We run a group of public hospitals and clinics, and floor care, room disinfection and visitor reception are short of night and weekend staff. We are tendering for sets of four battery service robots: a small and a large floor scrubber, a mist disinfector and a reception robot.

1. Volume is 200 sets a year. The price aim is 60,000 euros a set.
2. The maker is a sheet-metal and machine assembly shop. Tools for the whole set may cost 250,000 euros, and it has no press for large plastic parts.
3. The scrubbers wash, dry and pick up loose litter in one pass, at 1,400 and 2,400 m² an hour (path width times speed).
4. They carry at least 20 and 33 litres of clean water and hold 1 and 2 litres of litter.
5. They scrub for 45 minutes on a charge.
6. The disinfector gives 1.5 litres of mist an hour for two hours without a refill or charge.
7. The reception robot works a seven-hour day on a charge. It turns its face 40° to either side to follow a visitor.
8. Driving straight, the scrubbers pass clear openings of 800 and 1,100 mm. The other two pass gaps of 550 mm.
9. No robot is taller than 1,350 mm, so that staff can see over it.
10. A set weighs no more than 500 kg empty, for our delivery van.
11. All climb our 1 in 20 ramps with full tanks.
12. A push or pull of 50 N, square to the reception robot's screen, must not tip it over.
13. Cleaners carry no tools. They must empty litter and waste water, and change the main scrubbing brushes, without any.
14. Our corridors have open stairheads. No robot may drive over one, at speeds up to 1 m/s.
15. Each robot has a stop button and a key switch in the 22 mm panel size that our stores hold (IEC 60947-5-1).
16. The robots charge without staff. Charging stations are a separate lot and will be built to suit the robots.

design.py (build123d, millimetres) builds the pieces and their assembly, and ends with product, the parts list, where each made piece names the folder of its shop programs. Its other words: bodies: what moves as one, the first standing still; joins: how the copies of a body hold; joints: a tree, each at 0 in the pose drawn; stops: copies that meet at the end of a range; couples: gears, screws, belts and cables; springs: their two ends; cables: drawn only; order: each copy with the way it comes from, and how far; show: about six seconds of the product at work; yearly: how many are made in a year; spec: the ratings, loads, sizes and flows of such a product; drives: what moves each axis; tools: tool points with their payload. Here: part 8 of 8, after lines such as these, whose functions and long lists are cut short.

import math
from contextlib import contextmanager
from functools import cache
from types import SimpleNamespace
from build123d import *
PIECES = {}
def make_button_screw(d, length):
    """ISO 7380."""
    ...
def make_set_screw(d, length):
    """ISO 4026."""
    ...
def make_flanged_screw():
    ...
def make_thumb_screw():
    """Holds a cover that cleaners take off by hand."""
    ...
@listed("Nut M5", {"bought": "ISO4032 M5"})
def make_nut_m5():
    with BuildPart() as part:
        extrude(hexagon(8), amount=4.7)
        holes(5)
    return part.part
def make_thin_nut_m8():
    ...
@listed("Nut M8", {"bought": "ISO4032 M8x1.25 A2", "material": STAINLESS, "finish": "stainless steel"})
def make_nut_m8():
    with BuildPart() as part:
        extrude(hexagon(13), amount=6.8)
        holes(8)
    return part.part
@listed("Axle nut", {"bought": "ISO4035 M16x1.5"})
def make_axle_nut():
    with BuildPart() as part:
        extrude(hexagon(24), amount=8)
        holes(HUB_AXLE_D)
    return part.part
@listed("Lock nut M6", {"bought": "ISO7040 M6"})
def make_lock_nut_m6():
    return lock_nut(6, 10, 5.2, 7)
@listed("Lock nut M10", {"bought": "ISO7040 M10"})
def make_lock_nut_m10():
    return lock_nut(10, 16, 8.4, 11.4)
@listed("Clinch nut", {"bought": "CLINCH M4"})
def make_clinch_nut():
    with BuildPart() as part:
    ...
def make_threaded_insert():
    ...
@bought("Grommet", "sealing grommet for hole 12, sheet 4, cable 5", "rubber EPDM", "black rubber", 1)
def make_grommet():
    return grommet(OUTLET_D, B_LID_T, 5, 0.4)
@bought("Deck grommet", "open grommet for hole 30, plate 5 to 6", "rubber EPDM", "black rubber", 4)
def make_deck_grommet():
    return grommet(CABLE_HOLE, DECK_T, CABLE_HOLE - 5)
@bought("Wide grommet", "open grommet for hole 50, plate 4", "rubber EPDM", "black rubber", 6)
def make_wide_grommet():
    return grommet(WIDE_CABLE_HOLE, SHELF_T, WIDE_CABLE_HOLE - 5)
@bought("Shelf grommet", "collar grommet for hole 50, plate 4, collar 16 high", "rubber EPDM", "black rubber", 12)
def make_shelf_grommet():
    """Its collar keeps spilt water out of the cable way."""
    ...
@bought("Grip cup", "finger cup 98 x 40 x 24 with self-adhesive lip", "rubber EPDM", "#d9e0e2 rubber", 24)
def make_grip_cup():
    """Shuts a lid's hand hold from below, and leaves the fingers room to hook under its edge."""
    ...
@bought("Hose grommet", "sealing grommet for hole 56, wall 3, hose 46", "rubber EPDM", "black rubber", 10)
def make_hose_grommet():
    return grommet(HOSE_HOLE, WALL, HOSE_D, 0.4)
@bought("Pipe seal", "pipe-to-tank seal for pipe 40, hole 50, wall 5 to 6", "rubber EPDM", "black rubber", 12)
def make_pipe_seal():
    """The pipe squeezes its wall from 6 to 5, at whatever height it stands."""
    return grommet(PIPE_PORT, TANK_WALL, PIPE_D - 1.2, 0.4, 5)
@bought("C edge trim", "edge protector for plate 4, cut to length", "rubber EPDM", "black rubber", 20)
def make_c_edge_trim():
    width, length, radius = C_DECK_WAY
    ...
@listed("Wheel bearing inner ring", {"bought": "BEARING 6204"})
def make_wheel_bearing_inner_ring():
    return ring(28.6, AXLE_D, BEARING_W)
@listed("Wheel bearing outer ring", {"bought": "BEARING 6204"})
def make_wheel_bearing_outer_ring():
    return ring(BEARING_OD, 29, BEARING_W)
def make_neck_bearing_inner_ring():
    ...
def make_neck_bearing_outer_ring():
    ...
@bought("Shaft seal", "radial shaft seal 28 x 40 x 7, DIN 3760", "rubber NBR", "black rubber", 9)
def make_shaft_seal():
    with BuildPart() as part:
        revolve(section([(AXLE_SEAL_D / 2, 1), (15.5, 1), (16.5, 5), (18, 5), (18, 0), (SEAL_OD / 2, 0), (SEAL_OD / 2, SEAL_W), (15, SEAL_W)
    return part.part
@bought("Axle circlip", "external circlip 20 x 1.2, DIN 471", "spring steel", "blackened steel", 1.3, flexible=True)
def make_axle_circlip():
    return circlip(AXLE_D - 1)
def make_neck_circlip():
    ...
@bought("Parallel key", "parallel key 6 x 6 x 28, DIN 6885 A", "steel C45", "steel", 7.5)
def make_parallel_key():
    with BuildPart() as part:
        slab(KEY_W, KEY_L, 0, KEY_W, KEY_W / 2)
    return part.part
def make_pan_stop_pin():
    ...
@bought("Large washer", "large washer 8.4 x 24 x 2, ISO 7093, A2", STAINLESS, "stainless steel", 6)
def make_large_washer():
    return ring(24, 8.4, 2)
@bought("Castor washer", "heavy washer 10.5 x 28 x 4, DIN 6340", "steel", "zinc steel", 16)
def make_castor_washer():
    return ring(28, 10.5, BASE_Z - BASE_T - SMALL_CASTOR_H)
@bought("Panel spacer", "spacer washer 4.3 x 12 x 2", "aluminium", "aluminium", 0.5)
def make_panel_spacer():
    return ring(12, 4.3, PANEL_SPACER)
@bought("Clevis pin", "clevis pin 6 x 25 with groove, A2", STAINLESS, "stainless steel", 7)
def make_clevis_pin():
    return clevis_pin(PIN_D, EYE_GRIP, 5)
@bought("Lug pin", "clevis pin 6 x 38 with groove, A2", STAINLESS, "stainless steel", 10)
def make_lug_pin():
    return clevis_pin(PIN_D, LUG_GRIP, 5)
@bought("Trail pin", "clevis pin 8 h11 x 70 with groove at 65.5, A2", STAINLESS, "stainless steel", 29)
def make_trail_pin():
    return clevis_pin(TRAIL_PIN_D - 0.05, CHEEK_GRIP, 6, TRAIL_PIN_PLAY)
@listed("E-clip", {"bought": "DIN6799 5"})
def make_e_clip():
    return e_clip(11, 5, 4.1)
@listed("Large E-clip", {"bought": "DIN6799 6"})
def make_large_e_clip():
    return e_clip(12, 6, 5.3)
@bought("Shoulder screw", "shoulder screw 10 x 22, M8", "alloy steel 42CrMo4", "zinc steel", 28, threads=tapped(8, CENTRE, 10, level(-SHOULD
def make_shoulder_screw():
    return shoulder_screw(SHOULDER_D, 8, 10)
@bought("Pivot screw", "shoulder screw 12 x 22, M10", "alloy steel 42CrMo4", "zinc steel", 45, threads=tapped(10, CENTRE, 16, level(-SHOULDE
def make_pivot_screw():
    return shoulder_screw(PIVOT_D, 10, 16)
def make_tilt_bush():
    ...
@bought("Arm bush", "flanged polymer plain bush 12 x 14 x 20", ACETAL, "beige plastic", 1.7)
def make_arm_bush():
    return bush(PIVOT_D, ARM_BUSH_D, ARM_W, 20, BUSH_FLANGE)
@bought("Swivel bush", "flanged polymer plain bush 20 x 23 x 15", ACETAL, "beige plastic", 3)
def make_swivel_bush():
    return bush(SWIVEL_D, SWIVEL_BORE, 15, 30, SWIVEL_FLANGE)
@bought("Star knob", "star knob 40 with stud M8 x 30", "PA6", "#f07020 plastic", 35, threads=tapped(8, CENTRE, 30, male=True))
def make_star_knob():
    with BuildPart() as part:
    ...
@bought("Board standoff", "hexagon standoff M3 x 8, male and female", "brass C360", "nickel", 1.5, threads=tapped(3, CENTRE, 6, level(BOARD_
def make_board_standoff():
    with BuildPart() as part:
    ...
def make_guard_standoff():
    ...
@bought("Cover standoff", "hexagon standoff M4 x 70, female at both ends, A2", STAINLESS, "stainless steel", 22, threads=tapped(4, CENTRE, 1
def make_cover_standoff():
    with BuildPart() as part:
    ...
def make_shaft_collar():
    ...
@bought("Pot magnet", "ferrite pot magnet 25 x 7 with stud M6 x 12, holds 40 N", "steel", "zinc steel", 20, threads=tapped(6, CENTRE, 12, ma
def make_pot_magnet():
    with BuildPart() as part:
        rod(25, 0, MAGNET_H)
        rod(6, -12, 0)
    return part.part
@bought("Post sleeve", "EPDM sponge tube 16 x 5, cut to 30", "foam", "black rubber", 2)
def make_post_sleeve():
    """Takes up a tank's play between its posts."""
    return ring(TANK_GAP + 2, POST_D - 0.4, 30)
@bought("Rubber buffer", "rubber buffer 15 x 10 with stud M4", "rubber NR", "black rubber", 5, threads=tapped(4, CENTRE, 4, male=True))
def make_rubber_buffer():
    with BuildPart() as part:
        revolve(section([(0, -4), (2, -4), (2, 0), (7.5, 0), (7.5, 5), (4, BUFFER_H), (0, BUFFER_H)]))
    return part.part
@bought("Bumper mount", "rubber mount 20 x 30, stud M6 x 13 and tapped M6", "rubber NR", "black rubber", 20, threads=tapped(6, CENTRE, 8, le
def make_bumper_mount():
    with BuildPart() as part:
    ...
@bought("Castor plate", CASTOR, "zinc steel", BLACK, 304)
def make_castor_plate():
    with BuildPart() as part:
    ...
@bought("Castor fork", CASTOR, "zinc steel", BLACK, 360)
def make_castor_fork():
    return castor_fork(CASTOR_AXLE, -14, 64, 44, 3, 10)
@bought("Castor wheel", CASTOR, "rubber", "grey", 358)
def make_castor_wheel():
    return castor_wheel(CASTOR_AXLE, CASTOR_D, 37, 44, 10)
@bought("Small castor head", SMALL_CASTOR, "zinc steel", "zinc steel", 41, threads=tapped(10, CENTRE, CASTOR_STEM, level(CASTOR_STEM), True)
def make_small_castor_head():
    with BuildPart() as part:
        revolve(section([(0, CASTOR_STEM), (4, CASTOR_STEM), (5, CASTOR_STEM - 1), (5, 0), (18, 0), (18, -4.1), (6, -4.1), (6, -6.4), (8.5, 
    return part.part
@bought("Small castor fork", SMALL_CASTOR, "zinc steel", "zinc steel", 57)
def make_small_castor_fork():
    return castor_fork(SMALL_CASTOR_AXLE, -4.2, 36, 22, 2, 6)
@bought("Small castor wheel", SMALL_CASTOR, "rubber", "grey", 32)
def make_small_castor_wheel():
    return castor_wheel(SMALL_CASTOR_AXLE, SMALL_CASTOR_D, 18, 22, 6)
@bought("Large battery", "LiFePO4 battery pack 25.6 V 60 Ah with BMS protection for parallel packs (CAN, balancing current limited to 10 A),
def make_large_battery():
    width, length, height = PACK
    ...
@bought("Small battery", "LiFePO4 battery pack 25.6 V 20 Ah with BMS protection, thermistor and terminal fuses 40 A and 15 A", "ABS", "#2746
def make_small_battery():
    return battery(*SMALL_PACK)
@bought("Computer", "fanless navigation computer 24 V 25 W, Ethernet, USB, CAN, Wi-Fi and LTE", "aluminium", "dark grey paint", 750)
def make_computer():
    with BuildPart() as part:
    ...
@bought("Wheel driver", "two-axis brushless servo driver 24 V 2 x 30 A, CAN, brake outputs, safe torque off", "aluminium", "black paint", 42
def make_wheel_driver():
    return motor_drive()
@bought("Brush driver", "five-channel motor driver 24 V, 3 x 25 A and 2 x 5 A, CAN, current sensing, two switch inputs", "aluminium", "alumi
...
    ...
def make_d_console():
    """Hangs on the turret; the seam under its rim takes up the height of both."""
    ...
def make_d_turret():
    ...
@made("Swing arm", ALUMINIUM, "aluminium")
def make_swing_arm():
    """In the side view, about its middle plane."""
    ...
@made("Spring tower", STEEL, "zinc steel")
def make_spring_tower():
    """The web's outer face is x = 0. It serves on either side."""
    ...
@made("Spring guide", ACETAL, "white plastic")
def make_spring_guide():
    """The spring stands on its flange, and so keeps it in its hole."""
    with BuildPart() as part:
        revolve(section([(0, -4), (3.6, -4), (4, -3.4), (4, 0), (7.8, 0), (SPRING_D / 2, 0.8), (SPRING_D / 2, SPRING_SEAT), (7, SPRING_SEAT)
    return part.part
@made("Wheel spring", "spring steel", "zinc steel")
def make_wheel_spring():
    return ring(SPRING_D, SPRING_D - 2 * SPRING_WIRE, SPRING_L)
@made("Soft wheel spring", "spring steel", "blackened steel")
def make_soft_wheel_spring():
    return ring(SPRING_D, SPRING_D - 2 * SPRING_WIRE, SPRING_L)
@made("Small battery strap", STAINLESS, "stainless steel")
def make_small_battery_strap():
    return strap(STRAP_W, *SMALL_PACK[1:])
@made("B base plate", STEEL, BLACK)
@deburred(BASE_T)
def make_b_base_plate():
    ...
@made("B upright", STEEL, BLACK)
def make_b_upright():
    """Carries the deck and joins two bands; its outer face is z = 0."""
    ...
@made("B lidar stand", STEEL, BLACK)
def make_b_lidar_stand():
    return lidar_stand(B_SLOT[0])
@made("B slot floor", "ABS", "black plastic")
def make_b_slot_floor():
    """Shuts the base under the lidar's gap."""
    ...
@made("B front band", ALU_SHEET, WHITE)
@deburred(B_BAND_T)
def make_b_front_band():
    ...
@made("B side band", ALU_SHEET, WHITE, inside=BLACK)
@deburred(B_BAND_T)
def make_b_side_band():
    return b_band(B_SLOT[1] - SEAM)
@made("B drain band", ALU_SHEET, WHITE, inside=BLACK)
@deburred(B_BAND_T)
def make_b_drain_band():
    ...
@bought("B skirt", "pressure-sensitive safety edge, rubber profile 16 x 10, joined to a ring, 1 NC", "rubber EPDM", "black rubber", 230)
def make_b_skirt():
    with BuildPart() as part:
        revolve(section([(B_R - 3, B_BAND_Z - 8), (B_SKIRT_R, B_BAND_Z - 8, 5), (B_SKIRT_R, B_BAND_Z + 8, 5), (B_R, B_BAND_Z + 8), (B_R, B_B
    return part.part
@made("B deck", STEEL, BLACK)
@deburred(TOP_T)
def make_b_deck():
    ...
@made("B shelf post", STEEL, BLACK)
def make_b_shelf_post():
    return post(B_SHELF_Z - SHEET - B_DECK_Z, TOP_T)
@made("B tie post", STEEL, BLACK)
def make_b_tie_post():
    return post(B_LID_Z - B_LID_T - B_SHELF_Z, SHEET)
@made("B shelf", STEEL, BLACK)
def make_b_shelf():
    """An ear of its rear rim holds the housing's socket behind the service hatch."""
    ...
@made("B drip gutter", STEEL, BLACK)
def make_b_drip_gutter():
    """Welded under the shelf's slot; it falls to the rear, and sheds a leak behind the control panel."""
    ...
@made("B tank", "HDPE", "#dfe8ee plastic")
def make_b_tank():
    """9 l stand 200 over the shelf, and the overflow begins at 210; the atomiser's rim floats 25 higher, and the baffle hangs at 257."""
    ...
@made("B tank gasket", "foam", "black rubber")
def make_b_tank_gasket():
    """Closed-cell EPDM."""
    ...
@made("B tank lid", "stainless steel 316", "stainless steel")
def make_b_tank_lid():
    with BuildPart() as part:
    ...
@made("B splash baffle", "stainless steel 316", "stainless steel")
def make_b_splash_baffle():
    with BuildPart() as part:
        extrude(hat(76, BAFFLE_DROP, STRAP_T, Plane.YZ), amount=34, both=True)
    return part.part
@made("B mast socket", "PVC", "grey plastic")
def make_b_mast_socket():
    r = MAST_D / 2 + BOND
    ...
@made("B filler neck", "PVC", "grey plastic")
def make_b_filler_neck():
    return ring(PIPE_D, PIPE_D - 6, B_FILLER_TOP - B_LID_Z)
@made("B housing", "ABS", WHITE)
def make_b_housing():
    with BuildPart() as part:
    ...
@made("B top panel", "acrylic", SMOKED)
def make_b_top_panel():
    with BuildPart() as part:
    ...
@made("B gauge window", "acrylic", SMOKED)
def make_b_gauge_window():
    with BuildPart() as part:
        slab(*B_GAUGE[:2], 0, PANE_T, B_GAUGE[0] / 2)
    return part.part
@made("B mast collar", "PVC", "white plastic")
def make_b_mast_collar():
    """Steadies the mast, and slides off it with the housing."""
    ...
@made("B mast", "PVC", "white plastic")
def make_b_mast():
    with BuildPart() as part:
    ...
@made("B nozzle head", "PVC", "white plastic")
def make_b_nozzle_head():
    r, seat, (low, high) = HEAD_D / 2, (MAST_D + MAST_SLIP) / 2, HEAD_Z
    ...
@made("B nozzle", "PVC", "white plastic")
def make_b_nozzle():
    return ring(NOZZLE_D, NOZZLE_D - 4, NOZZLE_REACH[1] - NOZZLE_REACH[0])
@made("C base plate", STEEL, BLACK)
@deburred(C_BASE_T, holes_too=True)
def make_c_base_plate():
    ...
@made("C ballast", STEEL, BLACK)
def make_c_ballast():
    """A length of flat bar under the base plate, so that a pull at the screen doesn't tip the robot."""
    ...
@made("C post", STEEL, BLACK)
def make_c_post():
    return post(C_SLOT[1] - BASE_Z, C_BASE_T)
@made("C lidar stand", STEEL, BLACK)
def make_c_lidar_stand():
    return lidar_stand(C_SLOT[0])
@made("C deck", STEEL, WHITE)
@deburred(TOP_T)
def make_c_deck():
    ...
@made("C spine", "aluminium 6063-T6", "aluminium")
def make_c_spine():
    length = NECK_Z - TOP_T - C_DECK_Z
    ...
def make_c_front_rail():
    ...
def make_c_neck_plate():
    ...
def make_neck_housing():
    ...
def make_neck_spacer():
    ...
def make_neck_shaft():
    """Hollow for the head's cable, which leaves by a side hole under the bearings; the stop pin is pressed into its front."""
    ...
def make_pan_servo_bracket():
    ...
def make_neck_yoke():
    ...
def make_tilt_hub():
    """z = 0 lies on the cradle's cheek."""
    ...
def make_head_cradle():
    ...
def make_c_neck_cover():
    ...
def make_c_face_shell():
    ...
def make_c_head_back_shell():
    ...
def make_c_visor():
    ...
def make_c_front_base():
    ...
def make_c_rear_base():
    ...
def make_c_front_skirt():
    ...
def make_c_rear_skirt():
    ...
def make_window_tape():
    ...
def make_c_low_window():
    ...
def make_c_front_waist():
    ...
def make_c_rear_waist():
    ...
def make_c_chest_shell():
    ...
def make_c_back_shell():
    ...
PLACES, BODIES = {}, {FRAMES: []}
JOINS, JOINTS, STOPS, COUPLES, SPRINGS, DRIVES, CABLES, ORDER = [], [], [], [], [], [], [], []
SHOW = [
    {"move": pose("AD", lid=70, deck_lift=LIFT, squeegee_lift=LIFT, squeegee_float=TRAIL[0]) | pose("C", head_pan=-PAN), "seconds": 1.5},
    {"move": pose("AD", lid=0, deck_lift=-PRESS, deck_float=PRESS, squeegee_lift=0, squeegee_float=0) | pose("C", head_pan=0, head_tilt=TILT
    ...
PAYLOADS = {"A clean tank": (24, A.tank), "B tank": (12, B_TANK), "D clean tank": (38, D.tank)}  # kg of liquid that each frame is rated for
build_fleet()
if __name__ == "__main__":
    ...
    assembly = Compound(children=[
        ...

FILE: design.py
        *[place * make_speaker() for place in PLACES["Speaker"]],  # Speaker
        *[place * make_c_neck_plate() for place in PLACES["C neck plate"]],  # C neck plate
        *[place * make_neck_shaft() for place in PLACES["Neck shaft"]],  # Neck shaft
        *[place * make_neck_housing() for place in PLACES["Neck housing"]],  # Neck housing
        *[place * make_neck_bearing_inner_ring() for place in PLACES["Neck bearing inner ring"]],  # Neck bearing inner ring
        *[place * make_neck_bearing_outer_ring() for place in PLACES["Neck bearing outer ring"]],  # Neck bearing outer ring
        *[place * make_neck_spacer() for place in PLACES["Neck spacer"]],  # Neck spacer
        *[place * make_neck_circlip() for place in PLACES["Neck circlip"]],  # Neck circlip
        *[place * make_pan_stop_pin() for place in PLACES["Pan stop pin"]],  # Pan stop pin
        *[place * make_pan_servo_bracket() for place in PLACES["Pan servo bracket"]],  # Pan servo bracket
        *[place * make_servo_case() for place in PLACES["Servo case"]],  # Servo case
        *[place * make_servo_shaft() for place in PLACES["Servo shaft"]],  # Servo shaft
        *[place * make_set_screw(4, 10) for place in PLACES["Set screw M4x10"]],  # Set screw M4x10
        *[place * make_c_neck_cover() for place in PLACES["C neck cover"]],  # C neck cover
        *[place * make_c_front_rail() for place in PLACES["C front rail"]],  # C front rail
        *[place * make_c_screen() for place in PLACES["C screen"]],  # C screen
        *[place * make_c_screen_panel() for place in PLACES["C screen panel"]],  # C screen panel
        *[place * make_c_front_base() for place in PLACES["C front base"]],  # C front base
        *[place * make_drop_sensor() for place in PLACES["Drop sensor"]],  # Drop sensor
        *[place * make_window_tape() for place in PLACES["Window tape"]],  # Window tape
        *[place * make_c_low_window() for place in PLACES["C low window"]],  # C low window
        *[place * make_c_front_skirt() for place in PLACES["C front skirt"]],  # C front skirt
        *[place * make_c_rear_base() for place in PLACES["C rear base"]],  # C rear base
        *[place * make_c_rear_skirt() for place in PLACES["C rear skirt"]],  # C rear skirt
        *[place * make_c_front_waist() for place in PLACES["C front waist"]],  # C front waist
        *[place * make_sonar() for place in PLACES["Sonar"]],  # Sonar
        *[place * make_c_chest_shell() for place in PLACES["C chest shell"]],  # C chest shell
        *[place * make_c_rear_waist() for place in PLACES["C rear waist"]],  # C rear waist
        *[place * make_c_back_shell() for place in PLACES["C back shell"]],  # C back shell
        *[place * make_neck_yoke() for place in PLACES["Neck yoke"]],  # Neck yoke
        *[place * make_button_screw(3, 8) for place in PLACES["Button screw M3x8"]],  # Button screw M3x8
        *[place * make_tilt_hub() for place in PLACES["Tilt hub"]],  # Tilt hub
        *[place * make_head_cradle() for place in PLACES["Head cradle"]],  # Head cradle
        *[place * make_tilt_bush() for place in PLACES["Tilt bush"]],  # Tilt bush
        *[place * make_thin_nut_m8() for place in PLACES["Thin nut M8"]],  # Thin nut M8
        *[place * make_face_display() for place in PLACES["Face display"]],  # Face display
        *[place * make_c_face_shell() for place in PLACES["C face shell"]],  # C face shell
        *[place * make_threaded_insert() for place in PLACES["Threaded insert"]],  # Threaded insert
        *[place * make_c_visor() for place in PLACES["C visor"]],  # C visor
        *[place * make_c_head_back_shell() for place in PLACES["C head back shell"]],  # C head back shell
        *[place * make_d_deck() for place in PLACES["D deck"]],  # D deck
        *[place * make_d_girder() for place in PLACES["D girder"]],  # D girder
        *[place * make_d_axle_beam() for place in PLACES["D axle beam"]],  # D axle beam
        *[place * make_d_rail() for place in PLACES["D rail"]],  # D rail
        *[place * make_d_wheel_gusset() for place in PLACES["D wheel gusset"]],  # D wheel gusset
        *[place * make_d_cross_web() for place in PLACES["D cross web"]],  # D cross web
        *[place * make_d_nose_plate() for place in PLACES["D nose plate"]],  # D nose plate
        *[place * make_tall_bracket() for place in PLACES["Tall bracket"]],  # Tall bracket
        *[place * make_d_bumper_plate() for place in PLACES["D bumper plate"]],  # D bumper plate
        *[place * make_d_brush_comb() for place in PLACES["D brush comb"]],  # D brush comb
        *[place * make_d_wheel() for place in PLACES["D wheel"]],  # D wheel
        *[place * make_d_tyre() for place in PLACES["D tyre"]],  # D tyre
        *[place * make_d_gap_curtain() for place in PLACES["D gap curtain"]],  # D gap curtain
        *[place * make_d_safety_edge() for place in PLACES["D safety edge"]],  # D safety edge
        *[place * make_d_side_brush() for place in PLACES["D side brush"]],  # D side brush
        *[place * make_d_squeegee_arm() for place in PLACES["D squeegee arm"]],  # D squeegee arm
        *[place * make_d_squeegee_beam() for place in PLACES["D squeegee beam"]],  # D squeegee beam
        *[place * make_d_front_blade() for place in PLACES["D front blade"]],  # D front blade
        *[place * make_d_rear_blade() for place in PLACES["D rear blade"]],  # D rear blade
        *[place * make_d_front_band() for place in PLACES["D front band"]],  # D front band
        *[place * make_d_rear_band() for place in PLACES["D rear band"]],  # D rear band
        *[place * make_end_roller() for place in PLACES["End roller"]],  # End roller
        *[place * make_d_roller_hood() for place in PLACES["D roller hood"]],  # D roller hood
        *[place * make_d_bearing_plate() for place in PLACES["D bearing plate"]],  # D bearing plate
        *[place * make_d_drip_trough() for place in PLACES["D drip trough"]],  # D drip trough
        *[place * make_d_tray_runner() for place in PLACES["D tray runner"]],  # D tray runner
        *[place * make_roller_motor() for place in PLACES["Roller motor"]],  # Roller motor
        *[place * make_roller_motor_shaft() for place in PLACES["Roller motor shaft"]],  # Roller motor shaft
        *[place * make_roller_bearing_housing() for place in PLACES["Roller bearing housing"]],  # Roller bearing housing
        *[place * make_roller_bearing_ring() for place in PLACES["Roller bearing ring"]],  # Roller bearing ring
        *[place * make_d_roller_shaft() for place in PLACES["D roller shaft"]],  # D roller shaft
        *[place * make_shaft_collar() for place in PLACES["Shaft collar"]],  # Shaft collar
        *[place * make_motor_pulley() for place in PLACES["Motor pulley"]],  # Motor pulley
        *[place * make_timing_belt() for place in PLACES["Timing belt"]],  # Timing belt
        *[place * make_roller_pulley() for place in PLACES["Roller pulley"]],  # Roller pulley
        *[place * make_shaft_washer() for place in PLACES["Shaft washer"]],  # Shaft washer
        *[place * make_button_screw(5, 12) for place in PLACES["Button screw M5x12"]],  # Button screw M5x12
        *[place * make_guard_standoff() for place in PLACES["Guard standoff"]],  # Guard standoff
        *[place * make_d_belt_guard() for place in PLACES["D belt guard"]],  # D belt guard
        *[place * make_roller_brush() for place in PLACES["Roller brush"]],  # Roller brush
        *[place * make_wide_roller_brush() for place in PLACES["Wide roller brush"]],  # Wide roller brush
        *[place * make_d_idler_plate() for place in PLACES["D idler plate"]],  # D idler plate
        *[place * make_d_rear_panel() for place in PLACES["D rear panel"]],  # D rear panel
        *[place * make_d_shelf() for place in PLACES["D shelf"]],  # D shelf
        *[place * make_d_top_post() for place in PLACES["D top post"]],  # D top post
        *[place * make_dome_bracket() for place in PLACES["Dome bracket"]],  # Dome bracket
        *[place * make_d_camera_rail() for place in PLACES["D camera rail"]],  # D camera rail
        *[place * make_d_clean_tank() for place in PLACES["D clean tank"]],  # D clean tank
        *[place * make_d_recovery_tank() for place in PLACES["D recovery tank"]],  # D recovery tank
        *[place * make_d_tank_strap() for place in PLACES["D tank strap"]],  # D tank strap
        *[place * make_d_top_plate() for place in PLACES["D top plate"]],  # D top plate
        *[place * make_d_turret_post() for place in PLACES["D turret post"]],  # D turret post
        *[place * make_d_front_panel() for place in PLACES["D front panel"]],  # D front panel
        *[place * make_side_sonar() for place in PLACES["Side sonar"]],  # Side sonar
        *[place * make_d_recess_pane() for place in PLACES["D recess pane"]],  # D recess pane
        *[place * make_d_light_strip() for place in PLACES["D light strip"]],  # D light strip
        *[place * make_d_right_door() for place in PLACES["D right door"]],  # D right door
        *[place * make_d_right_sill() for place in PLACES["D right sill"]],  # D right sill
        *[place * make_d_right_skirt() for place in PLACES["D right skirt"]],  # D right skirt
        *[place * make_d_left_door() for place in PLACES["D left door"]],  # D left door
        *[place * make_d_left_sill() for place in PLACES["D left sill"]],  # D left sill
        *[place * make_d_left_skirt() for place in PLACES["D left skirt"]],  # D left skirt
        *[place * make_thumb_screw() for place in PLACES["Thumb screw"]],  # Thumb screw
        *[place * make_flanged_screw() for place in PLACES["Flanged screw"]],  # Flanged screw
        *[place * make_d_rear_dome() for place in PLACES["D rear dome"]],  # D rear dome
        *[place * make_d_touch_screen() for place in PLACES["D touch screen"]],  # D touch screen
        *[place * make_beacon() for place in PLACES["Beacon"]],  # Beacon
        *[place * make_aerial() for place in PLACES["Aerial"]],  # Aerial
        *[place * make_side_camera() for place in PLACES["Side camera"]],  # Side camera
        *[place * make_side_camera_window() for place in PLACES["Side camera window"]],  # Side camera window
        *[place * make_d_dome() for place in PLACES["D dome"]],  # D dome
        *[place * make_d_sensor_panel() for place in PLACES["D sensor panel"]],  # D sensor panel
        *[place * make_d_console() for place in PLACES["D console"]],  # D console
        *[place * make_d_turret() for place in PLACES["D turret"]],  # D turret
        *[place * make_top_lidar() for place in PLACES["Top lidar"]],  # Top lidar
        *[place * make_top_lidar_cap() for place in PLACES["Top lidar cap"]],  # Top lidar cap
        *[place * make_button_screw(6, 16) for place in PLACES["Button screw M6x16"]],  # Button screw M6x16
        *[place * make_d_lid_liner() for place in PLACES["D lid liner"]],  # D lid liner
        *[place * make_d_lid() for place in PLACES["D lid"]],  # D lid
        *[place * make_d_debris_tray() for place in PLACES["D debris tray"]],  # D debris tray
    ])

product = {
    "name": "Service robot fleet: two floor scrubbers, a mist disinfector and a reception robot",
    "yearly": 200,

    "pieces": {name: PIECES[name] for name in PLACES},
    "bodies": BODIES,
    "joins": JOINS,
    "joints": JOINTS,
    "stops": STOPS,
    "couples": COUPLES,
    "springs": SPRINGS,
    "drives": DRIVES,
    "tools": [{"on": f"{name}-1", "at": list((place * Pos(Z=size[2] / 2)).position), "payload_kg": kg} for name, (kg, size) in PAYLOADS.items() for place in PLACES.get(name, [])],
    # Rails of each robot; RUNS names the cable to every unit.
    #   battery    25.6 V LiFePO4 behind its BMS; each pack has a fuse at its load terminal and one at its charge terminal
    #              A draws 66 A and D 100 A, for seconds 122 and 174 A: 25 mm2, main fuse 125 A, contactor 200 A; B and C: 4 mm2, main fuse 30 A
    #              each pack has its own pair of leads from the docking contacts, which stay dead until its BMS lets them in
    #              D's two packs talk on CAN, and limit the current between them to 10 A until they are level
    #   keyed      25.6 V 3 A, main fuse > key fuse 7.5 A > key switch > control board (fuse 4 A): computer, contactor coil, converters
    #   drive      25.6 V, main fuse > contactor > branch fuse block: 60 A and 10 mm2 to the wheel driver, 80 A and 16 mm2 to the brush driver
    #              each pack, each driver and the board has its own stud on the minus bus bar; in B and C the contactor feeds the wheel driver alone
    #   tools      25.6 V, main fuse > tool fuse 10 A > contactor's second pole > board (fuse 7 A): lifts, pump, valve, mist, lights
    #   12 V 3 A   LM2596 on the board: lidars (socket LIDARS), screens (SCREEN), head servos; D takes 1.3 A
    #   5 V 1 A    TSR 1-2450 on the board: sonars, dock, drop and level sensors; 3.3 V 0.3 A from it for the logic
    # Drivers and inputs
    #   wheel motors, their encoders and brakes          wheel driver, on CAN: 30 A a motor, 60 A for seconds; those of D draw 19 and 38 A
    #                                                    B and C speed up at 0.6 m/s2 at most, which takes up to 1.6 N m a wheel
    #   brake release, to push a robot by hand           the key's third position feeds the wheel driver's release input, with the drives off
    #   roller, side brush and vacuum motors             brush driver, on CAN; its two inputs take the tanks' level switches
    #   deck and squeegee actuators                      one DRV8871 each, sockets DECK LIFT and SQUEEGEE LIFT
    #   their potentiometers                             three more cores of the same lead and plug: 3.3 V, and an analogue input each
    #   pump or atomiser, valve or blower, lights        low-side switches on the board
    #   head servos with their encoders, status panel    RS-485, socket SERVOS
    #   bumper, safety edge, drop and level sensors      socket BUMPER; sonars and dock sensor have their own; B has no sonars, and its edge, floor and stair sensors take that socket
    #   all that sits in B's housing                     one 20-pole plug behind the service hatch; with it pulled, the housing lifts off free
    #   lidars, cameras, screens, speakers, aerials      computer: Ethernet, USB, audio, coax
    #   stop button                                      socket STOP: one contact drops the contactor, the other the drivers' safe torque off;
    #                                                    the spring brakes of all eight wheels close
    # Each run ends at its socket or barb: plugs, hose clips, the ties that hold it to the frame and the cords' knots are not drawn
    "cables": CABLES,
    "order": ORDER,
    "show": SHOW,
    "spec": {"grams": 449000, "volts": 25.6},
}
